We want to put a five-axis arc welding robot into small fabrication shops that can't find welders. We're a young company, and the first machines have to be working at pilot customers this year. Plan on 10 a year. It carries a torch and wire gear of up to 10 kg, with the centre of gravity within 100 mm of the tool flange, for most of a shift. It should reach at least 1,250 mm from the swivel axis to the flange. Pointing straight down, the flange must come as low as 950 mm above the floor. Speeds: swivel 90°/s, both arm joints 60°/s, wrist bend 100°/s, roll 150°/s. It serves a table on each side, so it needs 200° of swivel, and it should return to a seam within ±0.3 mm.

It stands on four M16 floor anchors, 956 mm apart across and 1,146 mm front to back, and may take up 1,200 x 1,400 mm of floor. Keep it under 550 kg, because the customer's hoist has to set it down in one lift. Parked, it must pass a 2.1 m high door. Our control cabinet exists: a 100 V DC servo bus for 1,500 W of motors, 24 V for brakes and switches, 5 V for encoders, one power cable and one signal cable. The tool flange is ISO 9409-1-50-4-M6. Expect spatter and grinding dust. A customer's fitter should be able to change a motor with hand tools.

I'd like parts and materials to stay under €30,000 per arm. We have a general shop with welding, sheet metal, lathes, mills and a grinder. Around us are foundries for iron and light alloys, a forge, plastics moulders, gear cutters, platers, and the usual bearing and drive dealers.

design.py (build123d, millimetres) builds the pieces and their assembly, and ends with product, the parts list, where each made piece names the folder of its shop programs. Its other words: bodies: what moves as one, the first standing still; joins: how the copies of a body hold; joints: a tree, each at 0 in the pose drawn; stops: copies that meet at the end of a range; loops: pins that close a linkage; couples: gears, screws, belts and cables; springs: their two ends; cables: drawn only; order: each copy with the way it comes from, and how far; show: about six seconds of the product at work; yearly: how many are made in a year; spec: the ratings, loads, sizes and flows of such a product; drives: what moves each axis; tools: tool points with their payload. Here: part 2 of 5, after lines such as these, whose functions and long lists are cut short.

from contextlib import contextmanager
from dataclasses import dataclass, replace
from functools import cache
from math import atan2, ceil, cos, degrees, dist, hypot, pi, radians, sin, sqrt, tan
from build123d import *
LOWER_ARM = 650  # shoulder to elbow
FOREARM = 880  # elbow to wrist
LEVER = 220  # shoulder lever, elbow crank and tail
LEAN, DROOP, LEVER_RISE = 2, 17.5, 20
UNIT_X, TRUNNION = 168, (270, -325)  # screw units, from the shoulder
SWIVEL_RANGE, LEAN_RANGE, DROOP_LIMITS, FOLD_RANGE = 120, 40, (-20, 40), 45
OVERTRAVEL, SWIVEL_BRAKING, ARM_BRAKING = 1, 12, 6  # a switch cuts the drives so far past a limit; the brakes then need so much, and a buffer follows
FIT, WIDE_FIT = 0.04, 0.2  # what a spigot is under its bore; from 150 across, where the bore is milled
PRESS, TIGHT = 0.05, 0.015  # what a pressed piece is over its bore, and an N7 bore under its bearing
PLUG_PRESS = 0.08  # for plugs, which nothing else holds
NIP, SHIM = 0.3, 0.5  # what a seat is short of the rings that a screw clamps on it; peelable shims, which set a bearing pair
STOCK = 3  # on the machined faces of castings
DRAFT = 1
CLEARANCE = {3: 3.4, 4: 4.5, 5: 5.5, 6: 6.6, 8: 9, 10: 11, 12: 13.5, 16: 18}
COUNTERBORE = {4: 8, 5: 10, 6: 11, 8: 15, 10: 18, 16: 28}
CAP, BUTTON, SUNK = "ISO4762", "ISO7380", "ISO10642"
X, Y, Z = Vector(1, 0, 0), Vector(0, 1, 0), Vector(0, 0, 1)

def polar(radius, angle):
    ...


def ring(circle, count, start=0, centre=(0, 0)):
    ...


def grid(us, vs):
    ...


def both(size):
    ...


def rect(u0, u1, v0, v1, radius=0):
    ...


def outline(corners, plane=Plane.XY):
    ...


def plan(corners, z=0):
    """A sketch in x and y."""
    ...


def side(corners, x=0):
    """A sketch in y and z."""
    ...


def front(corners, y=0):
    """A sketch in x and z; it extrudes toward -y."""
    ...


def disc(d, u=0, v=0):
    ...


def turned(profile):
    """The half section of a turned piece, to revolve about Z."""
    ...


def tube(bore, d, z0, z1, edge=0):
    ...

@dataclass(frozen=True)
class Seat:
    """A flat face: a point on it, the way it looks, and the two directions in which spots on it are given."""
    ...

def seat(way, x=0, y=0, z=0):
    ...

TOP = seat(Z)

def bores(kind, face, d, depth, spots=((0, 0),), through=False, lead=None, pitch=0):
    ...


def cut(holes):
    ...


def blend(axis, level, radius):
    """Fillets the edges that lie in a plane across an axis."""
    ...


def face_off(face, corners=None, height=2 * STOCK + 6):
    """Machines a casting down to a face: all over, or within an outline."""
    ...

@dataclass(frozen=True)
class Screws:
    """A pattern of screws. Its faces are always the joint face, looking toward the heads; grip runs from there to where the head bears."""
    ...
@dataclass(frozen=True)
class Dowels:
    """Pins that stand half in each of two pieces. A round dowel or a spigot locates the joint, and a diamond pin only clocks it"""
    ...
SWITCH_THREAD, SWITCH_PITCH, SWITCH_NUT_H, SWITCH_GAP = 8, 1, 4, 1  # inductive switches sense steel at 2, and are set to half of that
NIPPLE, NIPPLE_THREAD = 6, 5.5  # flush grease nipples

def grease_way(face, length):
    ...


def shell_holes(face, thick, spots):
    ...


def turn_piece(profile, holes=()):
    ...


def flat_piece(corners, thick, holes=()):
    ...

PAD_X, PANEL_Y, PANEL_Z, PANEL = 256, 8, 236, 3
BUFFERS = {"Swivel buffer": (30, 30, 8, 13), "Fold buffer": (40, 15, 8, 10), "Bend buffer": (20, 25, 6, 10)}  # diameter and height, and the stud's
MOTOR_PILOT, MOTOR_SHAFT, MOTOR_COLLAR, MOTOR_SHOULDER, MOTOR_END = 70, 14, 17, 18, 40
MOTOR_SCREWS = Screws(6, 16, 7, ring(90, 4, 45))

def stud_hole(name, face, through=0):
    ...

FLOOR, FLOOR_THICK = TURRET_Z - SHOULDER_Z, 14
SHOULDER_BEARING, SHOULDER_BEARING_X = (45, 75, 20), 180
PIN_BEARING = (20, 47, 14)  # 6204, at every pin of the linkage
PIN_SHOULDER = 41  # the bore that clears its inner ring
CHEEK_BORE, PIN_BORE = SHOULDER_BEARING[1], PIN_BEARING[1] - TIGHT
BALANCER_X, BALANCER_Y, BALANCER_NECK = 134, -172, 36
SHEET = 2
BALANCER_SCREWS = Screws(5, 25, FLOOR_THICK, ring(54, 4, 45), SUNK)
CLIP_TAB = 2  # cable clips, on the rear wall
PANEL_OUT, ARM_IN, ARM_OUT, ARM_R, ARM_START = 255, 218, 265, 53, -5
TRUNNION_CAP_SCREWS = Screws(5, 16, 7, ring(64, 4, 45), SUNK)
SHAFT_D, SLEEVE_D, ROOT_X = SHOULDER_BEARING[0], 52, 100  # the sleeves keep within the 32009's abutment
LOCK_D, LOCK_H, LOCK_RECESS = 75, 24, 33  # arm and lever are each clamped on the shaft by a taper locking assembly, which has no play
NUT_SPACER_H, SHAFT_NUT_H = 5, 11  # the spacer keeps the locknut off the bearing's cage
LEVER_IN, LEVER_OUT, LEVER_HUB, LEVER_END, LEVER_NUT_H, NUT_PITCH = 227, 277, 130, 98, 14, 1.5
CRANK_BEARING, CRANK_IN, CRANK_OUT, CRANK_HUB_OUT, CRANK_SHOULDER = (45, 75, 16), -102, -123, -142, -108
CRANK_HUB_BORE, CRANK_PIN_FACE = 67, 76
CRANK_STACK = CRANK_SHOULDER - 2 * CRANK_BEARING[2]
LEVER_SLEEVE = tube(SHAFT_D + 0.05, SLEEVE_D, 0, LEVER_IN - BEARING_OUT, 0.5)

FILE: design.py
CRANK_SLEEVE = tube(SHAFT_D + 0.05, SLEEVE_D, 0, SHOULDER_BEARING_X + CRANK_STACK, 0.5)
CRANK_SPACER = tube(SHAFT_D + 0.05, SLEEVE_D, 0, -ROOT_X - CRANK_SHOULDER, 0.5)  # faced at assembly, so that the crank stands in line with its screw unit
NUT_SPACER = tube(SHAFT_D + 0.05, SLEEVE_D, 0, NUT_SPACER_H, 0.5)


def make_lever_sleeve():
    return turn_piece(LEVER_SLEEVE)


def make_crank_sleeve():
    return turn_piece(CRANK_SLEEVE)


def make_crank_spacer():
    return turn_piece(CRANK_SPACER)


def make_nut_spacer():
    return turn_piece(NUT_SPACER)


LEVER_NUT = [(SHAFT_D, 0, 0.3), (92, 0, 0.5), (92, LEVER_NUT_H, 2), (SHAFT_D, LEVER_NUT_H, 0.3)]
LEVER_NUT_LOCK = polar(40.5, 45)  # a set screw, which bears on the lever
LEVER_NUT_HOLES = [
    *bores("drill", TOP.raised(LEVER_NUT_H), 6, 7, ring(72, 4)),  # for a pin spanner
    *bores("tap", TOP.raised(LEVER_NUT_H), 6, LEVER_NUT_H, [LEVER_NUT_LOCK], True),
]


def make_lever_nut():
    return turn_piece(LEVER_NUT, LEVER_NUT_HOLES)


YOKE_X, PIN_COLLAR, PIN_SLEEVE_H = 42, 6, 22
LEVER_BEARING_X = UNIT_X + YOKE_X + PIN_COLLAR + PIN_SLEEVE_H
LEVER_CAP_H, FLOAT = 13, 0.5  # a ring that must take no thrust is free by so much each way
LEVER_CAP_SCREWS = Screws(5, 16, 7, ring(76, 4, 45))
LEVER_ANGLE = LEVER_RISE - LEAN  # from square to the lower arm
LEVER_PIN = polar(LEVER, LEVER_ANGLE)
LEVER_FACE = seat(X, LEVER_OUT, *LEVER_PIN)
LEVER_HOLES = [
    *bores("seat", seat(X, LEVER_OUT), LOCK_D, LOCK_RECESS),
    *bores("seat", seat(X, LEVER_OUT - LOCK_RECESS), SHAFT_D, LEVER_OUT - LOCK_RECESS - LEVER_IN, through=True),
    *bores("seat", LEVER_FACE, PIN_BEARING[1], LEVER_OUT - LEVER_BEARING_X + FLOAT),
    *bores("pocket", seat(X, LEVER_BEARING_X - FLOAT, *LEVER_PIN), PIN_SHOULDER, LEVER_BEARING_X - FLOAT - LEVER_IN, through=True),
    *LEVER_CAP_SCREWS.tapped(LEVER_FACE),
]


def drafted(corners, x0, x1, parting, hole=False):
    """A body between two x that narrows both ways from the mould's parting, or a hole that widens."""
    for end in (x0, x1):
        extrude(side(corners, parting), abs(end - parting), dir=X * (1 if end > parting else -1), taper=-2 * DRAFT if hole else DRAFT,
                mode=Mode.SUBTRACT if hole else Mode.ADD)


def blend_web(x0, x1, radius):
    """Fillets where both faces of a web run into its bosses."""
    fillet([edge for edge in edges().filter_by(GeomType.CIRCLE) if min(abs(edge.center().X - x) for x in (x0, x1)) < 0.01], radius)


LEVER_PARTING, CRANK_PARTING = (LEVER_IN + LEVER_OUT) / 2, (CRANK_IN + CRANK_OUT) / 2


@cache
def lever_casting():
    with BuildPart() as part:
        web = [Vector(corner).rotate(Axis.Z, LEVER_ANGLE) for corner in ((0, -42), (LEVER, -34), (LEVER, 34), (0, 42))]
        drafted([(p.X, p.Y) for p in web], LEVER_IN + 12, LEVER_OUT - 8, LEVER_PARTING)
        drafted(disc(LEVER_HUB), LEVER_IN - STOCK, LEVER_OUT + STOCK, LEVER_PARTING)
        drafted(disc(LEVER_END, *LEVER_PIN), LEVER_IN - STOCK, LEVER_OUT + STOCK, LEVER_PARTING)
        blend_web(LEVER_IN + 12, LEVER_OUT - 8, 5)
        for spot in ((0, 0), LEVER_PIN):
            extrude(side(disc(PIN_SHOULDER - 2 * STOCK, *spot)), 300, mode=Mode.SUBTRACT)
    return part.part


def make_lever():
    with BuildPart() as part:
        add(lever_casting())
        face_off(seat(X, LEVER_OUT))
        face_off(seat(-X, LEVER_IN))
        cut(LEVER_HOLES)
    return part.part


CRANK_PIN_X = -UNIT_X + YOKE_X + PIN_COLLAR
CRANK_PIN_SEAT = CRANK_PIN_X + PIN_BEARING[2]
CRANK_HOLES = [
    *bores("seat", seat(-X, CRANK_HUB_OUT), CRANK_BEARING[1] - TIGHT, CRANK_SHOULDER - CRANK_HUB_OUT),
    *bores("pocket", seat(-X, CRANK_SHOULDER), CRANK_HUB_BORE, CRANK_IN - CRANK_SHOULDER, through=True),
    *bores("seat", seat(X, CRANK_IN, LEVER), PIN_BORE, CRANK_IN - CRANK_PIN_X),  # from the other side, so that a shoulder holds the crank each way
    *bores("pocket", seat(X, CRANK_PIN_X, LEVER), PIN_SHOULDER, CRANK_PIN_X - CRANK_OUT, through=True),
]


@cache
def crank_casting():
    with BuildPart() as part:
        drafted([(0, -40), (LEVER, -26), (LEVER, 26), (0, 40)], CRANK_OUT + 2, CRANK_IN - 2, CRANK_PARTING)
        drafted(disc(104), CRANK_HUB_OUT - STOCK, CRANK_IN + STOCK, CRANK_PARTING)
        drafted(disc(70, LEVER), CRANK_OUT - STOCK, CRANK_IN + STOCK, CRANK_PARTING)
        blend_web(CRANK_OUT + 2, CRANK_IN - 2, 3)
        for y, d in ((0, CRANK_HUB_BORE), (LEVER, PIN_SHOULDER)):
            drafted(disc(d - 2 * STOCK, y), CRANK_HUB_OUT - STOCK, CRANK_IN + STOCK, CRANK_PARTING, hole=True)
    return part.part


def make_crank():
    with BuildPart() as part:
        add(crank_casting())
        face_off(seat(X, CRANK_IN))
        face_off(seat(-X, CRANK_HUB_OUT))
        face_off(seat(-X, CRANK_OUT, LEVER), disc(CRANK_PIN_FACE))
        cut(CRANK_HOLES)
    return part.part


def bearing_cap(d, height, reach, hollow):
    """A blind cap whose spigot reaches down to the outer ring of a 6204."""
    return [(0, hollow), (PIN_SHOULDER, hollow), (PIN_SHOULDER, -reach, 0.3), (PIN_BEARING[1] - FIT, -reach, 0.5), (PIN_BEARING[1] - FIT, 0), (d, 0, 0.5),
            (d, height, 1.5), (0, height)]


LEVER_CAP = bearing_cap(100, LEVER_CAP_H, LEVER_OUT - LEVER_BEARING_X - 2 * PIN_BEARING[2] - FLOAT, 5)
LEVER_CAP_HOLES = LEVER_CAP_SCREWS.cleared(TOP, LEVER_CAP_H)


def make_lever_cap():
    return turn_piece(LEVER_CAP, LEVER_CAP_HOLES)


# ---------------------------------------------------------------- screw unit (about its trunnions, z along the screw)

UNIT_W, BLOCK_FRONT, SPINE_FRONT, SPINE_REAR = 48, -68, 72, 96
BLOCK_BOTTOM, BLOCK_TOP, HEAD_BOTTOM, HEAD_TOP = -55, 108, 672, 714
THRUST_Z = BLOCK_TOP - SHIM - 2 * PIN_BEARING[2]
COUPLING_ROOM, COUPLING_Z = 50, (-50, 0)
COUPLING_SCREWS = ((0, COUPLING_Z[0] + 9), (0, COUPLING_Z[1] - 9))
MOTOR_FLANGE_H, BEARING_PLATE_H = 14, 14
MOTOR_Z = BLOCK_BOTTOM - MOTOR_FLANGE_H
TRUNNION_D, TRUNNION_IN, TRUNNION_COLLAR = 20, 20, 20
CAP_REACH = ARM_OUT - UNIT_X - UNIT_W - TRUNNION_COLLAR - PIN_BEARING[2]
HEAD_BEARING_Z = HEAD_TOP - CAP_REACH - PIN_BEARING[2]
SCREW_D, SCREW_LEAD, NUT_D = 25, 5, 40
YOKE_H, YOKE_FRONT, YOKE_REAR, SADDLE_H, SADDLE_REAR = 40, -46, 46, 75, 54
# the yoke's saddle rides on two carriages, which take the moment of its one-sided pin as a couple; their rail lies in a channel of the spine
RAIL_Z, RAIL_H, RAIL_Y, CARRIAGE_L, CARRIAGE_Z = (125, 665), 17.5, 84, 77.5, both(45)
LOWER_COVER, UPPER_COVER, COVER_SEAT = (70, 80), (72, 90), 2  # the spirals' ends stand in recesses, and one round a step
NUT_FLANGE, COLLAR_H = (62, 10), 25
BUFFER_RING, STOP_SEAT, STOP_FLANGE_H, STOP_STEP = (40, 58, 25), 4, 7, 3  # at each end of its stroke the yoke meets a buffer ring round the screw
MOTOR_FLANGE_SCREWS = Screws(6, 25, MOTOR_FLANGE_H, grid(both(40), both(60)))
BEARING_PLATE_SCREWS = Screws(6, 25, BEARING_PLATE_H, grid(both(38), both(38)))
SPINE_SCREWS = Screws(8, 30, 15, grid(both(34), (-35, 88)))
SPINE_DOWELS = Dowels(8, 20, ((0, -20), (0, 70)))
HEAD_Z = (HEAD_BOTTOM + HEAD_TOP) / 2
HEAD_SCREWS = Screws(8, 30, 15, grid(both(34), (HEAD_Z,)))
HEAD_DOWELS = Dowels(8, 20, grid(both(14), (HEAD_Z,)))
RAIL_SCREWS = Screws(6, 12, 5, grid((0,), range(RAIL_Z[0] + 30, RAIL_Z[1], 60)))
NUT_SCREWS = Screws(6, 25, 16, ring(51, 4, 45))
CARRIAGE_SPOTS = grid(both(26.5), both(20))
SADDLE_SPOTS = [(x, z + middle) for middle in CARRIAGE_Z for x, z in CARRIAGE_SPOTS]
YOKE_SCREWS = Screws(6, 100, 91, tuple(spot for spot in SADDLE_SPOTS if abs(spot[1]) < YOKE_H))
SADDLE_SCREWS = Screws(6, 16, SADDLE_REAR - YOKE_REAR, tuple(spot for spot in SADDLE_SPOTS if abs(spot[1]) > YOKE_H))
STOP_SCREWS = Screws(5, 25, STOP_FLANGE_H + STOP_STEP, ring(72, 4), SUNK)
SPINE_SEAT, SPINE_BACK, RAIL_SEAT = seat(Y, y=SPINE_FRONT), seat(Y, y=SPINE_REAR), seat(Y, y=RAIL_Y)
SPINE_CLIP = Screws(5, 12, CLIP_TAB, ((19, 130),), BUTTON)


def yoke_at(angle):
    """How far up its screw a yoke stands when its lever points so far above level."""
    return dist(polar(LEVER, angle), TRUNNION)


# where the overtravel switches trip; both units share the lower switch and stop
LEVER_LOW = LEVER_ANGLE - LEAN_RANGE - OVERTRAVEL
LEVER_HIGH = {"shoulder": LEVER_ANGLE + LEAN_RANGE + OVERTRAVEL, "elbow": DROOP_LIMITS[1] + OVERTRAVEL}
UNIT_SWITCH_TIP, HOME_Z = SADDLE_REAR + SWITCH_GAP, 400
UNIT_SWITCHES = {name: grid((38,), (round(yoke_at(LEVER_LOW)) - SADDLE_H, HOME_Z, round(yoke_at(high)) + SADDLE_H)) for name, high in LEVER_HIGH.items()}
LOW_STOP = round(yoke_at(LEVER_LOW - ARM_BRAKING))
HIGH_STOP = {name: round(yoke_at(high + ARM_BRAKING)) for name, high in LEVER_HIGH.items()}
COVER_FROM, COVER_TO = BLOCK_TOP + BEARING_PLATE_H - COVER_SEAT, HEAD_BOTTOM - STOP_FLANGE_H
YOKE_UNDER, YOKE_OVER = COVER_SEAT - YOKE_H, YOKE_H + COLLAR_H - COVER_SEAT  # the faces that meet the covers and the buffers

BLOCK_OUTLINE = [(-UNIT_W, BLOCK_FRONT, 6), (UNIT_W, BLOCK_FRONT, 6), (UNIT_W, SPINE_FRONT), (-UNIT_W, SPINE_FRONT)]
BLOCK_HOLES = [
    *bores("seat", TOP.raised(BLOCK_TOP), PIN_BEARING[1], BLOCK_TOP - THRUST_Z),
    *bores("pocket", TOP.raised(THRUST_Z), PIN_SHOULDER, 8, through=True),
    *bores("pocket", seat(-Z, z=BLOCK_BOTTOM), COUPLING_ROOM, THRUST_Z - 8 - BLOCK_BOTTOM),
    *BEARING_PLATE_SCREWS.tapped(TOP.raised(BLOCK_TOP)),
    *MOTOR_FLANGE_SCREWS.tapped(seat(-Z, z=BLOCK_BOTTOM)),
    *SPINE_SCREWS.tapped(SPINE_SEAT),
    *SPINE_DOWELS.reamed(SPINE_SEAT),
    *bores("drill", seat(-Y, y=BLOCK_FRONT), 10, 48, COUPLING_SCREWS[:1], True),  # a key reaches the coupling's lower set screw here
    *(h for s in (1, -1) for h in bores("ream", seat(X * s, UNIT_W * s), TRUNNION_D, UNIT_W - 22, through=True)),
]


def make_bearing_block():
    with BuildPart() as part:
        extrude(plan(BLOCK_OUTLINE, BLOCK_BOTTOM), BLOCK_TOP - BLOCK_BOTTOM)
        cut(BLOCK_HOLES)
    return part.part


SPINE_OUTLINE, SPINE_THICK = rect(*both(UNIT_W), BLOCK_BOTTOM, HEAD_TOP), SPINE_REAR - SPINE_FRONT
SPINE_CHANNEL = rect(*both(24), RAIL_Z[0] - 3, RAIL_Z[1] + 3, 9)
SPINE_HOLES = [
    *(h for screws in (SPINE_SCREWS, HEAD_SCREWS) for h in screws.cleared(SPINE_SEAT, SPINE_THICK)),
    *RAIL_SCREWS.cleared(RAIL_SEAT, SPINE_REAR - RAIL_Y),
    *SPINE_DOWELS.reamed(SPINE_SEAT.flipped()),
    *HEAD_DOWELS.reamed(SPINE_SEAT.flipped()),
    *bores("tap", SPINE_SEAT.flipped(), SWITCH_THREAD, SPINE_THICK, sorted({*UNIT_SWITCHES["shoulder"], *UNIT_SWITCHES["elbow"]}), True, pitch=SWITCH_PITCH),
    *SPINE_CLIP.tapped(SPINE_BACK, SPINE_REAR - RAIL_Y),
]


def make_spine():
    with BuildPart() as part:
        extrude(front(SPINE_OUTLINE, SPINE_REAR), SPINE_THICK)
        extrude(front(SPINE_CHANNEL, RAIL_Y), SPINE_THICK, mode=Mode.SUBTRACT)
        cut(SPINE_HOLES)
    return part.part


HEAD_OUTLINE = [(-UNIT_W, -UNIT_W, UNIT_W), (UNIT_W, -UNIT_W, UNIT_W), (UNIT_W, SPINE_FRONT), (-UNIT_W, SPINE_FRONT)]
HEAD_HOLES = [
    *bores("seat", TOP.raised(HEAD_TOP), PIN_BEARING[1], HEAD_TOP - HEAD_BEARING_Z + FLOAT),
    *bores("pocket", TOP.raised(HEAD_BEARING_Z - FLOAT), PIN_SHOULDER, HEAD_BEARING_Z - FLOAT - HEAD_BOTTOM, through=True),
    *STOP_SCREWS.tapped(seat(-Z, z=HEAD_BOTTOM)),
    *TRUNNION_CAP_SCREWS.tapped(TOP.raised(HEAD_TOP)),
    *HEAD_SCREWS.tapped(SPINE_SEAT),
    *HEAD_DOWELS.reamed(SPINE_SEAT),
]


def make_head_block():
    with BuildPart() as part:
        extrude(plan(HEAD_OUTLINE, HEAD_BOTTOM), HEAD_TOP - HEAD_BOTTOM)
        cut(HEAD_HOLES)
    return part.part


MOTOR_FLANGE, MOTOR_FLANGE_SPIGOT = rect(*both(UNIT_W), *both(-BLOCK_FRONT), 6), disc(COUPLING_ROOM - 0.1)
MOTOR_FLANGE_HOLES = [
    *bores("seat", seat(-Z), MOTOR_PILOT, 4),
    *bores("pocket", seat(-Z, z=4), 30, MOTOR_FLANGE_H - 1, through=True),
    *MOTOR_SCREWS.cleared(TOP, MOTOR_FLANGE_H),
    *MOTOR_FLANGE_SCREWS.cleared(seat(-Z, z=MOTOR_FLANGE_H)),
]


def make_motor_flange():
    with BuildPart() as part:
        extrude(plan(MOTOR_FLANGE), MOTOR_FLANGE_H)
        extrude(plan(MOTOR_FLANGE_SPIGOT, MOTOR_FLANGE_H), 3)
        cut(MOTOR_FLANGE_HOLES)
    return part.part


BEARING_PLATE, SCREW_SEAL = rect(*both(46), *both(46), 8), (28, 40, 7)
BEARING_PLATE_HOLES = [
    *BEARING_PLATE_SCREWS.cleared(TOP),
    *bores("pocket", TOP.raised(BEARING_PLATE_H), LOWER_COVER[0] + 0.4, COVER_SEAT),
    *bores("seat", TOP.raised(BEARING_PLATE_H - COVER_SEAT), BUFFER_RING[1], STOP_SEAT),
    *bores("seat", TOP.raised(BEARING_PLATE_H - COVER_SEAT - STOP_SEAT), SCREW_SEAL[1], BEARING_PLATE_H - COVER_SEAT - STOP_SEAT, through=True),
]


def make_bearing_plate():
    return flat_piece(BEARING_PLATE, BEARING_PLATE_H, BEARING_PLATE_HOLES)


LOWER_STOP = tube(BUFFER_RING[0], BUFFER_RING[1] + PRESS, COVER_FROM - STOP_SEAT, LOW_STOP + YOKE_UNDER - BUFFER_RING[2], 0.5)
UPPER_STOP_HOLES = STOP_SCREWS.cleared(seat(-Z, z=HEAD_BOTTOM))


def upper_stop(name):
    """Hangs under the head block; its flange is the lip over the upper cover."""
    nose, step, bore = HIGH_STOP[name] + YOKE_OVER + BUFFER_RING[2], UPPER_COVER[1] - 4.8, SCREW_D + 7
    return [(bore, nose, 0.5), (BUFFER_RING[1], nose, 0.5), (BUFFER_RING[1], COVER_TO - STOP_STEP), (step, COVER_TO - STOP_STEP, 0.5), (step, COVER_TO),
            (2 * UNIT_W, COVER_TO, 1), (2 * UNIT_W, HEAD_BOTTOM, 0.5), (PIN_SHOULDER - 0.2, HEAD_BOTTOM), (PIN_SHOULDER - 0.2, HEAD_BOTTOM + 3, 0.5),
            (bore, HEAD_BOTTOM + 3, 0.5)]


def make_lower_stop():
    return turn_piece(LOWER_STOP)


def make_shoulder_stop():
    return turn_piece(upper_stop("shoulder"), UPPER_STOP_HOLES)


def make_elbow_stop():
    return turn_piece(upper_stop("elbow"), UPPER_STOP_HOLES)


YOKE_OUTLINE = [(-YOKE_X, YOKE_FRONT, 5), (YOKE_X, YOKE_FRONT, 5), (YOKE_X, YOKE_REAR), (-YOKE_X, YOKE_REAR)]
PIN_THREAD, PIN_PITCH, PIN_THREAD_H, PIN_NECK = 18, 1.5, 21, 15.7
SADDLE_SEAT, YOKE_NIPPLE = seat(-Y, y=SADDLE_REAR), seat(-X, -YOKE_X)  # the nipple feeds a hole in the nut's side
YOKE_HOLES = [
    *bores("seat", TOP.raised(YOKE_H), NUT_D, 2 * YOKE_H, through=True),
    *NUT_SCREWS.tapped(TOP.raised(YOKE_H)),
    *bores("pocket", seat(-Z, z=-YOKE_H), LOWER_COVER[1] + 0.4, COVER_SEAT),
    *YOKE_SCREWS.cleared(SADDLE_SEAT, SADDLE_REAR - YOKE_FRONT),
    *SADDLE_SCREWS.cleared(SADDLE_SEAT),
    *bores("tap", seat(X, YOKE_X), PIN_THREAD, YOKE_X - 16, through=True, pitch=PIN_PITCH),
    *grease_way(YOKE_NIPPLE, YOKE_X - NUT_D / 2 + 1),
]


def make_yoke():
    with BuildPart() as part:
        extrude(plan(YOKE_OUTLINE), YOKE_H, both=True)
        extrude(plan(rect(*both(YOKE_X), YOKE_REAR, SADDLE_REAR)), SADDLE_H, both=True)
        cut(YOKE_HOLES)
    return part.part


# the collar clamps the nut's flange, seats the upper cover and meets the upper buffer
COLLAR = [(SCREW_D + 7, NUT_FLANGE[1], 0.5), (NUT_FLANGE[0] + 0.2, NUT_FLANGE[1]), (NUT_FLANGE[0] + 0.2, NIP, 0.5), (88, NIP, 0.5), (88, COLLAR_H, 1.5),
          (UPPER_COVER[0] + 0.4, COLLAR_H, 0.3), (UPPER_COVER[0] + 0.4, COLLAR_H - COVER_SEAT), (SCREW_D + 7, COLLAR_H - COVER_SEAT, 0.5)]
COLLAR_HOLES = replace(NUT_SCREWS, grip=NUT_SCREWS.grip - NUT_FLANGE[1]).cleared(TOP.raised(NUT_FLANGE[1]), COLLAR_H - COVER_SEAT - NUT_FLANGE[1])


def make_collar():
    return turn_piece(COLLAR, COLLAR_HOLES)


PIN_D, PIN_SLEEVE_D, PIN_FLATS = PIN_BEARING[0], 28, 24
PIN_END = PIN_COLLAR + PIN_SLEEVE_H + 2 * PIN_BEARING[2]
PIN_SCREW = Screws(8, 20, 4, ((0, 0),))
YOKE_PIN = [(0, -PIN_THREAD_H), (PIN_THREAD, -PIN_THREAD_H, 1), (PIN_THREAD, -3, 1), (PIN_NECK, -3), (PIN_NECK, 0), (PIN_SLEEVE_D, 0, 0.3),
            (PIN_SLEEVE_D, PIN_COLLAR, 0.3), (PIN_D, PIN_COLLAR), (PIN_D, PIN_END - NIP, 0.5), (0, PIN_END - NIP)]
YOKE_PIN_HOLES = PIN_SCREW.tapped(TOP.raised(PIN_END - NIP))


def make_yoke_pin():
    with BuildPart() as part:
        revolve(turned(YOKE_PIN), Axis.Z)
        cut(YOKE_PIN_HOLES)
        for s in (1, -1):
            face_off(seat(X * s, s * PIN_FLATS / 2))
    return part.part


PIN_SLEEVE = tube(PIN_D + 0.05, PIN_SLEEVE_D, 0, PIN_SLEEVE_H, 0.3)
PIN_WASHER = tube(CLEARANCE[8], PIN_SLEEVE_D, 0, PIN_SCREW.grip, 0.3)
TRUNNION_PIN = [(0, -TRUNNION_IN), (TRUNNION_D + PRESS, -TRUNNION_IN, 1), (TRUNNION_D + PRESS, 0), (PIN_SLEEVE_D, 0, 0.3), (PIN_SLEEVE_D, TRUNNION_COLLAR, 0.3),
                (PIN_D, TRUNNION_COLLAR), (PIN_D, TRUNNION_COLLAR + PIN_BEARING[2], 0.5), (0, TRUNNION_COLLAR + PIN_BEARING[2])]
TRUNNION_CAP = bearing_cap(80, TRUNNION_CAP_SCREWS.grip, CAP_REACH - SHIM, -2)
TRUNNION_CAP_HOLES = TRUNNION_CAP_SCREWS.cleared(TOP)


def make_pin_sleeve():
    return turn_piece(PIN_SLEEVE)


def make_pin_washer():
    return turn_piece(PIN_WASHER)


def make_trunnion():
    return turn_piece(TRUNNION_PIN)


def make_trunnion_cap():
    return turn_piece(TRUNNION_CAP, TRUNNION_CAP_HOLES)


# ---------------------------------------------------------------- rear link

LINK_X = CRANK_PIN_SEAT + PIN_SLEEVE_H + PIN_BEARING[2] / 2
EYE_R, EYE_THICK, EYE_LENGTH, EYE_SHANK, ROD_THREAD, ROD_IN, ROD_NUT = 32, 24, 130, 15, 16, 26, 8
EYE_OUTLINE = [(-EYE_SHANK, EYE_LENGTH), (-EYE_SHANK, 58, 40), (-EYE_R, 16, EYE_R), (-EYE_R, -EYE_R, EYE_R), (EYE_R, -EYE_R, EYE_R), (EYE_R, 16, EYE_R),
               (EYE_SHANK, 58, 40), (EYE_SHANK, EYE_LENGTH)]
EYE_SEAT = (EYE_THICK + PIN_BEARING[2]) / 2
ROD_PITCH = {"Lower": 2, "Upper": 1.5}  # a turn of the rod sets the link's length by the difference


def eye_holes(end):
    return [
        *bores("seat", seat(X, EYE_THICK / 2), PIN_BORE, EYE_SEAT),
        *bores("pocket", seat(X, EYE_THICK / 2 - EYE_SEAT), PIN_SHOULDER, EYE_THICK - EYE_SEAT, through=True),
        *bores("tap", TOP.raised(EYE_LENGTH), ROD_THREAD, ROD_IN + 6, pitch=ROD_PITCH[end]),
    ]


def link_eye(end):
    with BuildPart() as part:
        extrude(side(EYE_OUTLINE), EYE_THICK / 2, both=True)
        cut(eye_holes(end))
    return part.part


def make_lower_eye():
    return link_eye("Lower")


def make_upper_eye():
    return link_eye("Upper")


ROD_END = LOWER_ARM / 2 - EYE_LENGTH + ROD_IN
ROD_BODY = ROD_END - ROD_IN - ROD_NUT - 8
LINK_ROD = [(0, -ROD_END), (ROD_THREAD, -ROD_END, 1.5), (ROD_THREAD, -ROD_BODY), (22, -ROD_BODY, 1), (22, ROD_BODY, 1), (ROD_THREAD, ROD_BODY),
            (ROD_THREAD, ROD_END, 1.5), (0, ROD_END)]


def make_link_rod():
    return turn_piece(LINK_ROD)


# ---------------------------------------------------------------- balancers (z from the turret's underside)

CASE_D, CASE_BORE, CASE_LENGTH, CASE_THREAD, CASE_PITCH = 78, 68.5, 204, 70, 1.5
HEAD_FLANGE, HEAD_THREAD_H, NECK_TOP, GUIDE_BUSH = 6, 14, 62, (20, 26, 50)
PISTON_Z, PISTON_H, CLEVIS_Z, CLEVIS_D, CLEVIS_R = -166, 16, 90, 32, 14
LUG_RADIUS, LINK_BUSH, LUG_WASHER = 80, (12, 16, 10), (10.5, 20, 2)
PIVOT_LENGTH, BALANCER_LINK_H = 12, 11.5  # the link is faced thinner than its screw's shoulder and its clevis
SPRING_WIRE, SPRING_D, SPRING_COILS, SPRING_FREE = 6, 62, 8, 190
SPRING_FITTED = -HEAD_FLANGE - HEAD_THREAD_H - PISTON_Z
CLEVIS = (BALANCER_Y, FLOOR + CLEVIS_Z)
LUG_ANGLE = degrees(atan2(CLEVIS[1], CLEVIS[0])) - LEAN
BALANCER_LINK = round(hypot(*CLEVIS) - LUG_RADIUS, 2)
LUG_X = BALANCER_X - PIVOT_LENGTH / 2 - LUG_WASHER[2]
PISTON_SCREW = Screws(10, 25, PISTON_H - 6, ((0, 0),))

BALANCER_CASE = [(CASE_BORE, -CASE_LENGTH, 0.5), (CASE_D, -CASE_LENGTH, 1.5), (CASE_D, -HEAD_FLANGE, 0.5), (CASE_THREAD, -HEAD_FLANGE, 0.3),
                 (CASE_THREAD, -HEAD_FLANGE - HEAD_THREAD_H - 2), (CASE_BORE, -HEAD_FLANGE - HEAD_THREAD_H - 2)]
BALANCER_HEAD = [(22, -HEAD_FLANGE - HEAD_THREAD_H, 0.5), (CASE_THREAD, -HEAD_FLANGE - HEAD_THREAD_H, 1), (CASE_THREAD, -HEAD_FLANGE - 3, 1),
                 (67.6, -HEAD_FLANGE - 3), (67.6, -HEAD_FLANGE), (CASE_D, -HEAD_FLANGE, 0.3), (CASE_D, 0, 0.5), (BALANCER_NECK - FIT, 0),
                 (BALANCER_NECK - FIT, NECK_TOP, 1), (GUIDE_BUSH[1], NECK_TOP, 0.5), (GUIDE_BUSH[1], NECK_TOP - GUIDE_BUSH[2]), (22, NECK_TOP - GUIDE_BUSH[2])]
BALANCER_HEAD_HOLES = BALANCER_SCREWS.tapped(TOP)
BALANCER_PLUG = [(4, 0), (CASE_BORE + PLUG_PRESS, 0, 0.5), (CASE_BORE + PLUG_PRESS, 8, 1), (4, 8)]  # with a breather hole
BALANCER_PISTON = [(CLEARANCE[10], -PISTON_H, 0.3), (CASE_BORE - 0.1, -PISTON_H, 1), (CASE_BORE - 0.1, 0, 1), (GUIDE_BUSH[0], 0, 0.3), (GUIDE_BUSH[0], -6),
                   (CLEARANCE[10], -6)]
PISTON_HOLES = bores("drill", TOP, 4, PISTON_H, ring(34, 2), True)
ROD_FOOT = PISTON_Z - 6
BALANCER_ROD = [(0, ROD_FOOT), (GUIDE_BUSH[0] - FIT, ROD_FOOT, 0.5), (GUIDE_BUSH[0] - FIT, NECK_TOP + 3), (CLEVIS_D, NECK_TOP + 3, 1),
                (CLEVIS_D, CLEVIS_Z + CLEVIS_R, 1), (0, CLEVIS_Z + CLEVIS_R)]
CLEVIS_TOP, CLEVIS_LOCK = TOP.raised(CLEVIS_Z + CLEVIS_R), (11, 0)  # a set screw holds the pin
CLEVIS_LOCK_HOLES = bores("tap", CLEVIS_TOP, 4, CLEVIS_R - LINK_BUSH[0] / 2 + 1, [CLEVIS_LOCK], True)
BALANCER_ROD_HOLES = PISTON_SCREW.tapped(seat(-Z, z=ROD_FOOT)) + bores("ream", seat(X, CLEVIS_D / 2, z=CLEVIS_Z), LINK_BUSH[0], CLEVIS_D, through=True, lead=0)
CLEVIS_SLOT, CLEVIS_FLOOR = PIVOT_LENGTH, CLEVIS_Z - CLEVIS_R - 2
BALANCER_LINK_OUTLINE = rect(*both(CLEVIS_R), -CLEVIS_R, BALANCER_LINK + CLEVIS_R, CLEVIS_R)
BALANCER_LINK_HOLES = bores("ream", TOP.raised(BALANCER_LINK_H), LINK_BUSH[1], BALANCER_LINK_H, grid((0,), (0, BALANCER_LINK)), True)


def make_balancer_case():
    return turn_piece(BALANCER_CASE)


def make_balancer_head():
    return turn_piece(BALANCER_HEAD, BALANCER_HEAD_HOLES)


def make_balancer_plug():
    return turn_piece(BALANCER_PLUG)


def make_balancer_piston():
    return turn_piece(BALANCER_PISTON, PISTON_HOLES)


def make_balancer_rod():
    with BuildPart() as part:
        revolve(turned(BALANCER_ROD), Axis.Z)
        extrude(plan(rect(*both(CLEVIS_SLOT / 2), *both(CLEVIS_D)), CLEVIS_FLOOR), 3 * CLEVIS_R, mode=Mode.SUBTRACT)
        cut(BALANCER_ROD_HOLES + CLEVIS_LOCK_HOLES)
    return part.part


def make_balancer_spring():
    return turn_piece(tube(SPRING_D - 2 * SPRING_WIRE, SPRING_D, 0, SPRING_FITTED))


def make_balancer_link():
    return flat_piece(BALANCER_LINK_OUTLINE, BALANCER_LINK_H, BALANCER_LINK_HOLES)


# ---------------------------------------------------------------- lower arm (about the shoulder, z along it)

ARM_X, ARM_Y, ARM_WALL, ROOT_R, ROOT_TOP, HUB_X = 95, 74, 8, 74.5, 88, 50
FORK_IN, FORK_OUT, FORK_R, FORK_FOOT, FORK_FLOOR, HAUNCH = 111, 140, ROOT_R, 478, 496, 22
FLANK_EDGE = 1  # the round on the edges of root and fork
ELBOW_BEARING, ELBOW_BEARING_X = (35, 62, 18), 118
ARM_COVER_Z, ARM_COVER, ARM_WINDOW = 313, rect(*both(78), *both(104), 5), rect(*both(54), *both(80), 14)
ARM_COVER_SCREWS = Screws(4, 10, SHEET, grid(both(68), (-93, 0, 93)) + grid((0,), both(93)), BUTTON)
ARM_COVER_SEAT, ARM_PAD_FACE = seat(-Y, y=-ARM_Y - 0.5, z=ARM_COVER_Z), rect(*both(90), *both(110))
ELBOW_CAP_SCREWS = Screws(5, 16, 7, ring(116, 6, 30), SUNK)
HOUSING_X, HOUSING_WALL = 108, 7
HOUSING_FRONT, HOUSING_REAR, HOUSING_TOP, HOUSING_BOTTOM, TAIL_BOTTOM, TAIL_FROM = -188, 265, 108, -85, -48, 60
TAIL_SLOPE = degrees(atan2(TAIL_BOTTOM - HOUSING_BOTTOM, HOUSING_REAR + 4 - TAIL_FROM))
FOLD_SWITCH = (0, 45)  # a switch in the elbow housing's wall meets the tip of a screw in the fork when the arms fold or stretch too far
FOLD_TRIP, FOLD_STOP = FOLD_RANGE + OVERTRAVEL + round(degrees(4 / FOLD_SWITCH[1])), FOLD_RANGE + OVERTRAVEL + ARM_BRAKING
FOLD_SCREWS, FOLD_SUNK = Screws(8, 20, 0, tuple(polar(FOLD_SWITCH[1], 90 + a) for a in both(FOLD_TRIP))), 10
# at FOLD_STOP the housing's belly or tail lies on a buffer in the fork's floor, and is FOLD_CLEAR off the floor itself
FOLD_BUFFER_X, FOLD_CLEAR, FOLD_WALL, FORK_LEDGE = 66, 11, 12, 430


def housing_underside(s):
    """The housing's belly (1) or tail (-1) at the end of the fold, at the place of its buffer; v points away from the elbow."""
    slope, along = (0, 160) if s > 0 else (TAIL_SLOPE, 150)
    down = Vector(0, *polar(1, s * FOLD_STOP + slope - 90))
    onward = down.cross(X) * s
    depth = Vector(TAIL_FROM, HOUSING_BOTTOM).dot(Vector(*polar(1, slope - 90))) - FOLD_BUFFER_X * tan(radians(DRAFT))
    return Seat(Vector(FOLD_BUFFER_X, 0, LOWER_ARM) + down * depth + onward * along, -down, X, onward)


def under_housing(s, below, y=None, z=None):
    """Where a plane so far below that face reaches a given y or z."""
    start, way = housing_underside(s).point(above=-below), housing_underside(s).v
    end = start + way * ((y - start.Y) / way.Y if z is None else (z - start.Z) / way.Z)
    return end.Y, end.Z


FOLD_BUFFER_H, FOLD_BUFFER_FACE = BUFFERS["Fold buffer"][1], rect(*both(22), -60, 24)
FOLD_BUFFER_SEATS = [housing_underside(s).raised(-FOLD_BUFFER_H) for s in (1, -1)]
LUG_SPOT, LUG_THREAD, LUG_FACE, ROOT_FACE = polar(LUG_RADIUS, LUG_ANGLE), 10, 44, 90
FORK_SEATS = {s: seat(X * s, FORK_OUT * s, z=LOWER_ARM) for s in (1, -1)}
FOLD_SEAT = FORK_SEATS[1].raised(-FOLD_SUNK)
LOWER_ARM_HOLES = [
    *ARM_COVER_SCREWS.tapped(ARM_COVER_SEAT, ARM_WALL + 1),
    *bores("pocket", FORK_SEATS[1], COUNTERBORE[FOLD_SCREWS.d], FOLD_SUNK, FOLD_SCREWS.spots),
    *FOLD_SCREWS.tapped(FOLD_SEAT, FORK_OUT - FORK_IN - FOLD_SUNK),
    *(h for face in FOLD_BUFFER_SEATS for h in stud_hole("Fold buffer", face, FOLD_WALL)),
    *bores("seat", seat(X, ROOT_X), LOCK_D, LOCK_RECESS),
    *bores("seat", seat(X, ROOT_X - LOCK_RECESS), SHAFT_D, ROOT_X - LOCK_RECESS - HUB_X, through=True),
    *bores("seat", seat(-X, -ROOT_X), SHAFT_D, ROOT_X - HUB_X, through=True),
]
for s in (1, -1):
    LOWER_ARM_HOLES += [
        *bores("seat", FORK_SEATS[s], ELBOW_BEARING[1], FORK_OUT - FORK_IN, through=True),
        *ELBOW_CAP_SCREWS.tapped(FORK_SEATS[s]),
        *bores("tap", seat(X * s, LUG_X * s), LUG_THREAD, 19, [LUG_SPOT]),
    ]

@cache
def lower_arm_body():
    root = [(-ROOT_R, -ROOT_R, ROOT_R), (ROOT_R, -ROOT_R, ROOT_R), (ROOT_R, ROOT_TOP - 8, 10), (ARM_Y - 4, ROOT_TOP), (4 - ARM_Y, ROOT_TOP),
            (-ROOT_R, ROOT_TOP - 8, 10)]
    fork = [(-FORK_R, FORK_FOOT, 4), (FORK_R, FORK_FOOT, 4), (FORK_R, LOWER_ARM + FORK_R, FORK_R), (-FORK_R, LOWER_ARM + FORK_R, FORK_R)]
    pad = rect(-ARM_Y - STOCK - 1.5, -ARM_Y + 4, ARM_COVER_Z - 107, ARM_COVER_Z + 107)
    with BuildPart() as part:
        extrude(side(rect(*both(ARM_Y), 0, FORK_FOOT + 10)), ARM_X, taper=DRAFT)
        fillet(faces().sort_by(Axis.X)[-1].edges().filter_by(Axis.Z), 7)
        with BuildPart():  # root and fork stand in the cores, so their flanks are square
            extrude(side(root), ROOT_X - 1)
            blend(Axis.X, ROOT_X - 1, FLANK_EDGE)
        extrude(side(disc(84), ROOT_X - 1), 1 + STOCK, taper=DRAFT)
        extrude(side(disc(38, *LUG_SPOT)), LUG_X + STOCK, taper=DRAFT)
        with BuildPart():
            extrude(side(fork), FORK_OUT - 1)
            blend(Axis.X, FORK_OUT - 1, FLANK_EDGE)
        haunch = [(ARM_X - 8, FORK_FOOT - HAUNCH), (UNIT_X - UNIT_W - 3, FORK_FOOT), (ARM_X - 8, FORK_FOOT)]  # passes inside the spines
        extrude(front(haunch), ARM_Y - 12, both=True)
        extrude(side(disc(140, 0, LOWER_ARM), FORK_OUT - 1), 1 + STOCK, taper=DRAFT)
        extrude(side(pad), 80, taper=DRAFT)
        mirror(about=Plane.YZ)
    return part.part


@cache
def lower_arm_casting():
    inside = ARM_Y - ARM_WALL - 0.5
    under, ledge = FOLD_BUFFER_H + FOLD_WALL, FORK_LEDGE - 10
    room = [(-inside, -inside, inside), (inside, -inside, inside), (*under_housing(-1, under, y=inside), 8), (*under_housing(-1, under, z=FORK_FOOT - 8), 6),
            (*under_housing(1, under, z=FORK_FOOT - 8), 6), (*under_housing(1, under, z=ledge), 6), (-inside, ledge, 6)]
    # the fork's floor is bevelled front and rear, for the elbow housing at the ends of its swing
    gap = [(-90, FORK_LEDGE), under_housing(1, FOLD_CLEAR, z=FORK_LEDGE), *(under_housing(s, FOLD_CLEAR, z=FORK_FLOOR) for s in (1, -1)),
           under_housing(-1, FOLD_CLEAR, y=90), (90, LOWER_ARM + 90), (-90, LOWER_ARM + 90)]
    with BuildPart() as part:
        add(lower_arm_body())
        extrude(side(gap), FORK_IN, both=True, mode=Mode.SUBTRACT)
        cheeks = [face for x in both(FORK_IN) for face in faces().filter_by(Plane.YZ).filter_by_position(Axis.X, x - 0.01, x + 0.01)]
        fillet([edge for face in cheeks for edge in face.edges() if edge.bounding_box().max.Z > LOWER_ARM - 1], FLANK_EDGE)
        for face in FOLD_BUFFER_SEATS:
            face_off(face, FOLD_BUFFER_FACE)
        # the room inside
        with BuildPart(mode=Mode.SUBTRACT):
            extrude(side(room), ARM_X - ARM_WALL, both=True)
            for x in both(ARM_X - ARM_WALL):
                blend(Axis.X, x, 5)
            for x, d in ((HUB_X, 2 * inside + 2), (-ARM_X, 80)):
                extrude(side(disc(d), x), ARM_X - HUB_X, mode=Mode.SUBTRACT)
            extrude(side([(-100, -100), (45, -100), (45, 0), (-100, 0)]), 42, both=True)
            extrude(plan(rect(*both(38), -16, 32, 14), FORK_LEDGE), FORK_FLOOR - FORK_LEDGE)
            extrude(outline(ARM_WINDOW, Plane.XZ.offset(inside - 5).shift_origin((0, 5 - inside, ARM_COVER_Z))), 30)
        extrude(side(disc(SHAFT_D - 2 * STOCK)), 150, both=True, mode=Mode.SUBTRACT)
        extrude(side(disc(LOCK_D - 2 * STOCK), ROOT_X - LOCK_RECESS + STOCK), LOCK_RECESS, mode=Mode.SUBTRACT)
        extrude(side(disc(ELBOW_BEARING[1] - 2 * STOCK, 0, LOWER_ARM)), 150, both=True, mode=Mode.SUBTRACT)
    return part.part


def make_lower_arm():
    with BuildPart() as part:
        add(lower_arm_casting())
        face_off(ARM_COVER_SEAT, ARM_PAD_FACE)
        for s in (1, -1):
            face_off(FORK_SEATS[s])
            face_off(seat(X * s, ROOT_X * s), disc(ROOT_FACE))
            face_off(seat(X * s, LUG_X * s, *LUG_SPOT), disc(LUG_FACE))
        cut(LOWER_ARM_HOLES)
    return part.part


def make_arm_cover():
    return flat_piece(ARM_COVER, SHEET, ARM_COVER_SCREWS.cleared(TOP))


# ---------------------------------------------------------------- elbow

ELBOW_END = ELBOW_BEARING_X + ELBOW_BEARING[2]
ELBOW_SCREW = Screws(10, 25, 7, ((0, 0),), SUNK)
ELBOW_SHAFT = tube(0, ELBOW_BEARING[0], *both(ELBOW_END - NIP), 1)
ELBOW_SHAFT_HOLES = ELBOW_SCREW.tapped(TOP.raised(ELBOW_END - NIP)) + ELBOW_SCREW.tapped(seat(-Z, z=NIP - ELBOW_END))
ELBOW_SEAL = (45, ELBOW_BEARING[1], 7)
ELBOW_SPACER = tube(ELBOW_BEARING[0] + 0.05, ELBOW_SEAL[0], 0, ELBOW_BEARING_X - HOUSING_X, 0.5)
ELBOW_WASHER = [(CLEARANCE[10], 0), (41, 0, 0.5), (41, ELBOW_SCREW.grip, 0.5), (CLEARANCE[10], ELBOW_SCREW.grip, 5.7)]
ELBOW_CAP_BORE = 55
ELBOW_CAP = [(ELBOW_CAP_BORE, ELBOW_END + SHIM - FORK_OUT, 0.3), (ELBOW_BEARING[1] - FIT, ELBOW_END + SHIM - FORK_OUT, 0.5), (ELBOW_BEARING[1] - FIT, 0),
             (138, 0, 0.5), (138, ELBOW_CAP_SCREWS.grip, 1.5), (ELBOW_CAP_BORE, ELBOW_CAP_SCREWS.grip, 0.5)]
ELBOW_CAP_HOLES = ELBOW_CAP_SCREWS.cleared(TOP)
ELBOW_PLUG = [(0, -1), (47, -1), (47, -6.5, 0.3), (ELBOW_CAP_BORE + PLUG_PRESS, -6.5, 0.5), (ELBOW_CAP_BORE + PLUG_PRESS, 0), (94, 0), (94, 3, 1), (0, 3)]
ELBOW_PLUG_FACE = TOP.raised(3)
ELBOW_PLUG_HOLES = bores("tap", ELBOW_PLUG_FACE, NIPPLE, 4, through=True)


def make_elbow_shaft():
    return turn_piece(ELBOW_SHAFT, ELBOW_SHAFT_HOLES)


def make_elbow_spacer():
    return turn_piece(ELBOW_SPACER)


def make_elbow_washer():
    return turn_piece(ELBOW_WASHER)


def make_elbow_cap():
    return turn_piece(ELBOW_CAP, ELBOW_CAP_HOLES)


def make_elbow_plug():
    return turn_piece(ELBOW_PLUG, ELBOW_PLUG_HOLES)


# ---------------------------------------------------------------- elbow housing and wrist drives (about the elbow, the forearm toward -y)

CHAIN_PITCH, ROLLER, TEETH, TOOTH_W, TOOTH_TIP, CHAIN_X = 9.525, 6.35, 26, 5.2, 41.6, 55.5  # ISO 606 06B
PITCH_R = CHAIN_PITCH / 2 / sin(pi / TEETH)
SPANS = {"bend": 82 * CHAIN_PITCH, "roll": 101 * CHAIN_PITCH}
DRIVE_Y = {name: span - FOREARM for name, span in SPANS.items()}
DRIVE_SIDE = {"bend": 1, "roll": -1}
MITRE_TEETH = 24
PHASE = {"bend": -DROOP, "roll": 180 / MITRE_TEETH - DROOP}  # how the sprockets stand in the forearm; the roll shaft is half a tooth on, into mesh
DRIVE_FLOOR, FOOT_H = -64, 12
# A jack screw in the plane of each chain pushes its drive away from the wrist, to 500 N a strand. The slots give 2 back and 18 on, near two pitches
FOOT_ENDS, SLOT_X, SLOT_Y, TAKE_UP = (-36, 80), (36, 69), (42, 62), 2
FOOT_SCREWS = {"bend": Screws(8, 25, FOOT_H + 1.6, grid(SLOT_X, (SLOT_Y[1] - TAKE_UP,))),
               "roll": Screws(8, 25, FOOT_H + 1.6, grid(SLOT_X, (SLOT_Y[0] + TAKE_UP,)))}
JACK_D, JACK_LENGTH, JACK_HEAD = 6, 60, 4
JACK_GAP = DRIVE_Y["bend"] + FOOT_ENDS[0] - HOUSING_FRONT - 16  # the bend drive's bears on the front wall, the roll drive's on a lug
JACK_LUG_Y = DRIVE_Y["roll"] - FOOT_ENDS[1] - JACK_GAP
DRIVE_PADS = [rect(0, 74, -69, -21, 11), rect(0, 50, -121, -97, 11), rect(-74, 0, 4, 68, 11)]
FOOT_TAPS = [(s * x, DRIVE_Y[name] + s * y) for name, s in DRIVE_SIDE.items() for x, y in FOOT_SCREWS[name].spots]
LID_H, LID_REAR, RIM_X = 6, 105, 94
LID_SCREWS = Screws(5, 16, LID_H, grid(both(100.5), (-178, -90, 4, 97)), SUNK)
FLANGE_X = 97
ROOT_FLANGE, ROOT_FLANGE_H = (-80, 86), 14
ROOT_SCREWS = Screws(8, 30, ROOT_FLANGE_H, grid((-84, -28, 28, 84), (77, -68)) + grid(both(84), (-21, 26)))
ROOT_DOWELS = Dowels(8, 20, grid(both(84), (2.5,)))
TAIL_BOSS, TAIL_PILOT, TAIL_SCREWS = 92, 40, Screws(5, 16, 8, ring(66, 4, 45), SUNK)
LINK_SLOT, LINK_SLOT_TOP = rect(0.5 - TAIL_BOSS, -52, 72, HOUSING_REAR + 15, 6), 12
HOUSING_NOSE, HOUSING_LID_SEAT = seat(-Y, y=HOUSING_FRONT), seat(Z, z=HOUSING_TOP)
TAIL_SEAT, PLUG_SEAT = seat(-X, -HOUSING_X, LEVER), seat(Y, 12, HOUSING_REAR, 14)
# motor power and feedback have a socket each, on a plate that is wired before it is screwed on
TAIL_SOCKETS, TAIL_PANEL, TAIL_WINDOW = {"Feedback": (-24, 0), "Motor": (24, 0)}, rect(*both(57), *both(33), 4), rect(*both(45), *both(21), 8)
TAIL_PANEL_SCREWS = Screws(5, 12, PANEL, grid(both(50), both(26)), BUTTON)
DRAIN_HOLES = bores("drill", seat(-Z, z=HOUSING_BOTTOM), 6.6, HOUSING_WALL, grid(both(60), (-140, -10)), True)  # they also hold it on the mill
HOUSING_HOLES = [
    *LID_SCREWS.tapped(HOUSING_LID_SEAT),
    *DRAIN_HOLES,
    *ROOT_SCREWS.tapped(HOUSING_NOSE, 16),
    *ROOT_DOWELS.reamed(HOUSING_NOSE, 16),
    *bores("seat", TAIL_SEAT, TAIL_PILOT, HOUSING_X - TAIL_BOSS, through=True),
    *TAIL_SCREWS.tapped(TAIL_SEAT),
    *bores("tap", seat(X, HOUSING_X), SWITCH_THREAD, HOUSING_WALL, [FOLD_SWITCH], True, pitch=SWITCH_PITCH),
    *TAIL_PANEL_SCREWS.tapped(PLUG_SEAT, 10),
    *(h for s in (1, -1) for h in bores("seat", seat(X * s, HOUSING_X * s), ELBOW_BEARING[0], HOUSING_X - RIM_X, through=True)),
    *bores("tap", TOP.raised(DRIVE_FLOOR), 8, 14, FOOT_TAPS),
]


def grown(corners, more):
    (u0, v0, radius), _, (u1, v1, _), _ = corners
    return rect(u0 - more, u1 + more, v0 - more, v1 + more, radius)


@cache
def housing_body():
    nose, top = HOUSING_FRONT - STOCK - 2, HOUSING_TOP + STOCK + 2
    shape = [(nose, HOUSING_BOTTOM, 3), (TAIL_FROM, HOUSING_BOTTOM, 60), (HOUSING_REAR + 4, TAIL_BOTTOM, 6), (HOUSING_REAR + 4, top, 3), (nose, top, 3)]
    with BuildPart() as part:
        extrude(side(shape), HOUSING_X + STOCK, taper=DRAFT)
        mirror(about=Plane.YZ)
        face_off(HOUSING_NOSE.raised(STOCK))  # lies against the core
    return part.part


@cache
def housing_casting():
    inside, floor = HOUSING_X - HOUSING_WALL, HOUSING_BOTTOM + HOUSING_WALL
    room = [(HOUSING_FRONT + 16, floor, 6), (TAIL_FROM, floor, 50), (HOUSING_REAR - 8, TAIL_BOTTOM + 5, 6), (HOUSING_REAR - 8, HOUSING_TOP - 6, 6),
            (HOUSING_FRONT + 16, HOUSING_TOP - 6, 6)]
    with BuildPart() as part:
        add(housing_body())
        # the room inside, its rim
        with BuildPart(mode=Mode.SUBTRACT):
            extrude(side(room), inside, both=True)
            for x in both(inside):
                blend(Axis.X, x, 4)
            for x in (RIM_X, -inside):
                extrude(side(disc(64), x), inside - RIM_X, mode=Mode.SUBTRACT)
                extrude(side(rect(HOUSING_FRONT, LID_REAR + 2, HOUSING_TOP - 18, HOUSING_TOP), x), inside - RIM_X, mode=Mode.SUBTRACT)
            extrude(side(disc(84, LEVER), -inside), inside - TAIL_BOSS, mode=Mode.SUBTRACT)
            for pad in DRIVE_PADS:
                extrude(plan(pad, floor), DRIVE_FLOOR + 2 - floor, mode=Mode.SUBTRACT)
            for spot in FOOT_TAPS[1::2]:
                extrude(plan(disc(22, *spot), floor), DRIVE_FLOOR - 2 - floor, mode=Mode.SUBTRACT)
            lug = [(JACK_LUG_Y - 28, floor), (JACK_LUG_Y, floor), (JACK_LUG_Y, DRIVE_FLOOR + FOOT_H + 2), (JACK_LUG_Y - 10, DRIVE_FLOOR + FOOT_H + 2)]
            extrude(side(lug, -CHAIN_X), 10, both=True, mode=Mode.SUBTRACT)
            extrude(plan(rect(*both(RIM_X), HOUSING_FRONT + 18, LID_REAR - 12, 6), HOUSING_TOP - 20), 30)
            extrude(front(rect(*both(64), *both(51), 6), HOUSING_FRONT + 20), 30)
            extrude(plan(LINK_SLOT, HOUSING_BOTTOM - 5), LINK_SLOT_TOP - HOUSING_BOTTOM + 5)
        face_off(PLUG_SEAT.raised(-10), TAIL_WINDOW, 20)
    return part.part


def make_elbow_housing():
    with BuildPart() as part:
        add(housing_casting())
        for face in (HOUSING_NOSE, HOUSING_LID_SEAT, PLUG_SEAT, seat(X, HOUSING_X), seat(-X, -HOUSING_X)):
            face_off(face)
        for pad in DRIVE_PADS:
            extrude(plan(grown(pad, 2), DRIVE_FLOOR), STOCK, mode=Mode.SUBTRACT)
        cut(HOUSING_HOLES)
    return part.part


LID_OUTLINE = rect(*both(HOUSING_X), HOUSING_FRONT, LID_REAR, 3)


def make_housing_lid():
    return flat_piece(LID_OUTLINE, LID_H, LID_SCREWS.cleared(TOP))


TAIL_PANEL_HOLES = TAIL_PANEL_SCREWS.cleared(TOP) + shell_holes(TOP.raised(PANEL), PANEL, TAIL_SOCKETS)


def make_tail_panel():
    return flat_piece(TAIL_PANEL, PANEL, TAIL_PANEL_HOLES)


TAIL_SHOULDER = -HOUSING_X - LINK_X + PIN_BEARING[2] / 2
TAIL_END = TAIL_SHOULDER - PIN_BEARING[2]
TAIL_PIN = [(0, TAIL_END + NIP), (PIN_D, TAIL_END + NIP, 0.5), (PIN_D, TAIL_SHOULDER), (PIN_SLEEVE_D, TAIL_SHOULDER, 0.3),
            (PIN_SLEEVE_D, TAIL_BOSS - HOUSING_X), (TAIL_PILOT - FIT, TAIL_BOSS - HOUSING_X, 0.5), (TAIL_PILOT - FIT, 0), (88, 0, 0.5),
            (88, TAIL_SCREWS.grip, 1.5), (0, TAIL_SCREWS.grip)]
TAIL_BOLT = Screws(8, 60, TAIL_SCREWS.grip - TAIL_END, ((0, 0),), SUNK)
TAIL_PIN_HOLES = TAIL_SCREWS.cleared(TOP) + TAIL_BOLT.cleared(TOP.raised(TAIL_END))


def make_tail_pin():
    return turn_piece(TAIL_PIN, TAIL_PIN_HOLES)


# a wrist drive, about its motor's face, x toward the sprocket, y toward the elbow
DRIVE_PLATE_H, DRIVE_TOP, SMALL_PILOT, SMALL_SHAFT, SMALL_SHOULDER, SMALL_SHAFT_END = 12, 50, 50, 11, 13, 26
REDUCER_D, REDUCER_PILOT, REDUCER_FLANGE, REDUCER_H, OUTPUT_D = 93, 60, 10, 38, 56
OUTPUT_X = DRIVE_PLATE_H + REDUCER_H
CAM_X, CAM_H, CAM_R, CAM_LOBE, ARM_H = 66, 3, 29, 34, 8
LIMIT_CAM_H, LIMIT_CAM_R, LIMIT_CAM_LOBE = 20, 24, 29
SMALL_MOTOR_SCREWS = Screws(4, 20, DRIVE_PLATE_H, ring(102, 4, 45))
REDUCER_SCREWS = Screws(5, 20, REDUCER_FLANGE, ring(82, 6))
DRIVE_PLATE_SCREWS = Screws(5, 20, FOOT_H - 5.5, grid((DRIVE_PLATE_H / 2,), (-28, 0, 28)))
DRIVE_PLATE_DOWELS = Dowels(6, 16, grid((DRIVE_PLATE_H / 2,), both(14)))
SWITCH_ARM_SCREWS = Screws(5, 16, ARM_H, grid((DRIVE_PLATE_H / 2,), both(8)))
SPROCKET_SCREWS = Screws(6, 25, CAM_X + CAM_H - OUTPUT_X, ring(32, 6))
LIMIT_CAM_SCREWS = Screws(6, 45, SPROCKET_SCREWS.grip + LIMIT_CAM_H, SPROCKET_SCREWS.spots, SUNK)
DRIVE_PLATE = rect(*both(47), DRIVE_FLOOR + FOOT_H, DRIVE_TOP, 4)
PLATE_FOOT, PLATE_TOP = seat(-Z, z=DRIVE_FLOOR + FOOT_H), TOP.raised(DRIVE_TOP)
DRIVE_PLATE_HOLES = [
    *bores("seat", seat(X, DRIVE_PLATE_H), REDUCER_PILOT, 3),
    *bores("seat", seat(X, DRIVE_PLATE_H - 3), SMALL_PILOT, DRIVE_PLATE_H - 3, through=True, lead=0),
    *SMALL_MOTOR_SCREWS.cleared(seat(X)),
    *REDUCER_SCREWS.tapped(seat(X, DRIVE_PLATE_H), DRIVE_PLATE_H),
    *DRIVE_PLATE_SCREWS.tapped(PLATE_FOOT),
    *DRIVE_PLATE_DOWELS.reamed(PLATE_FOOT),
    *SWITCH_ARM_SCREWS.tapped(PLATE_TOP),
]
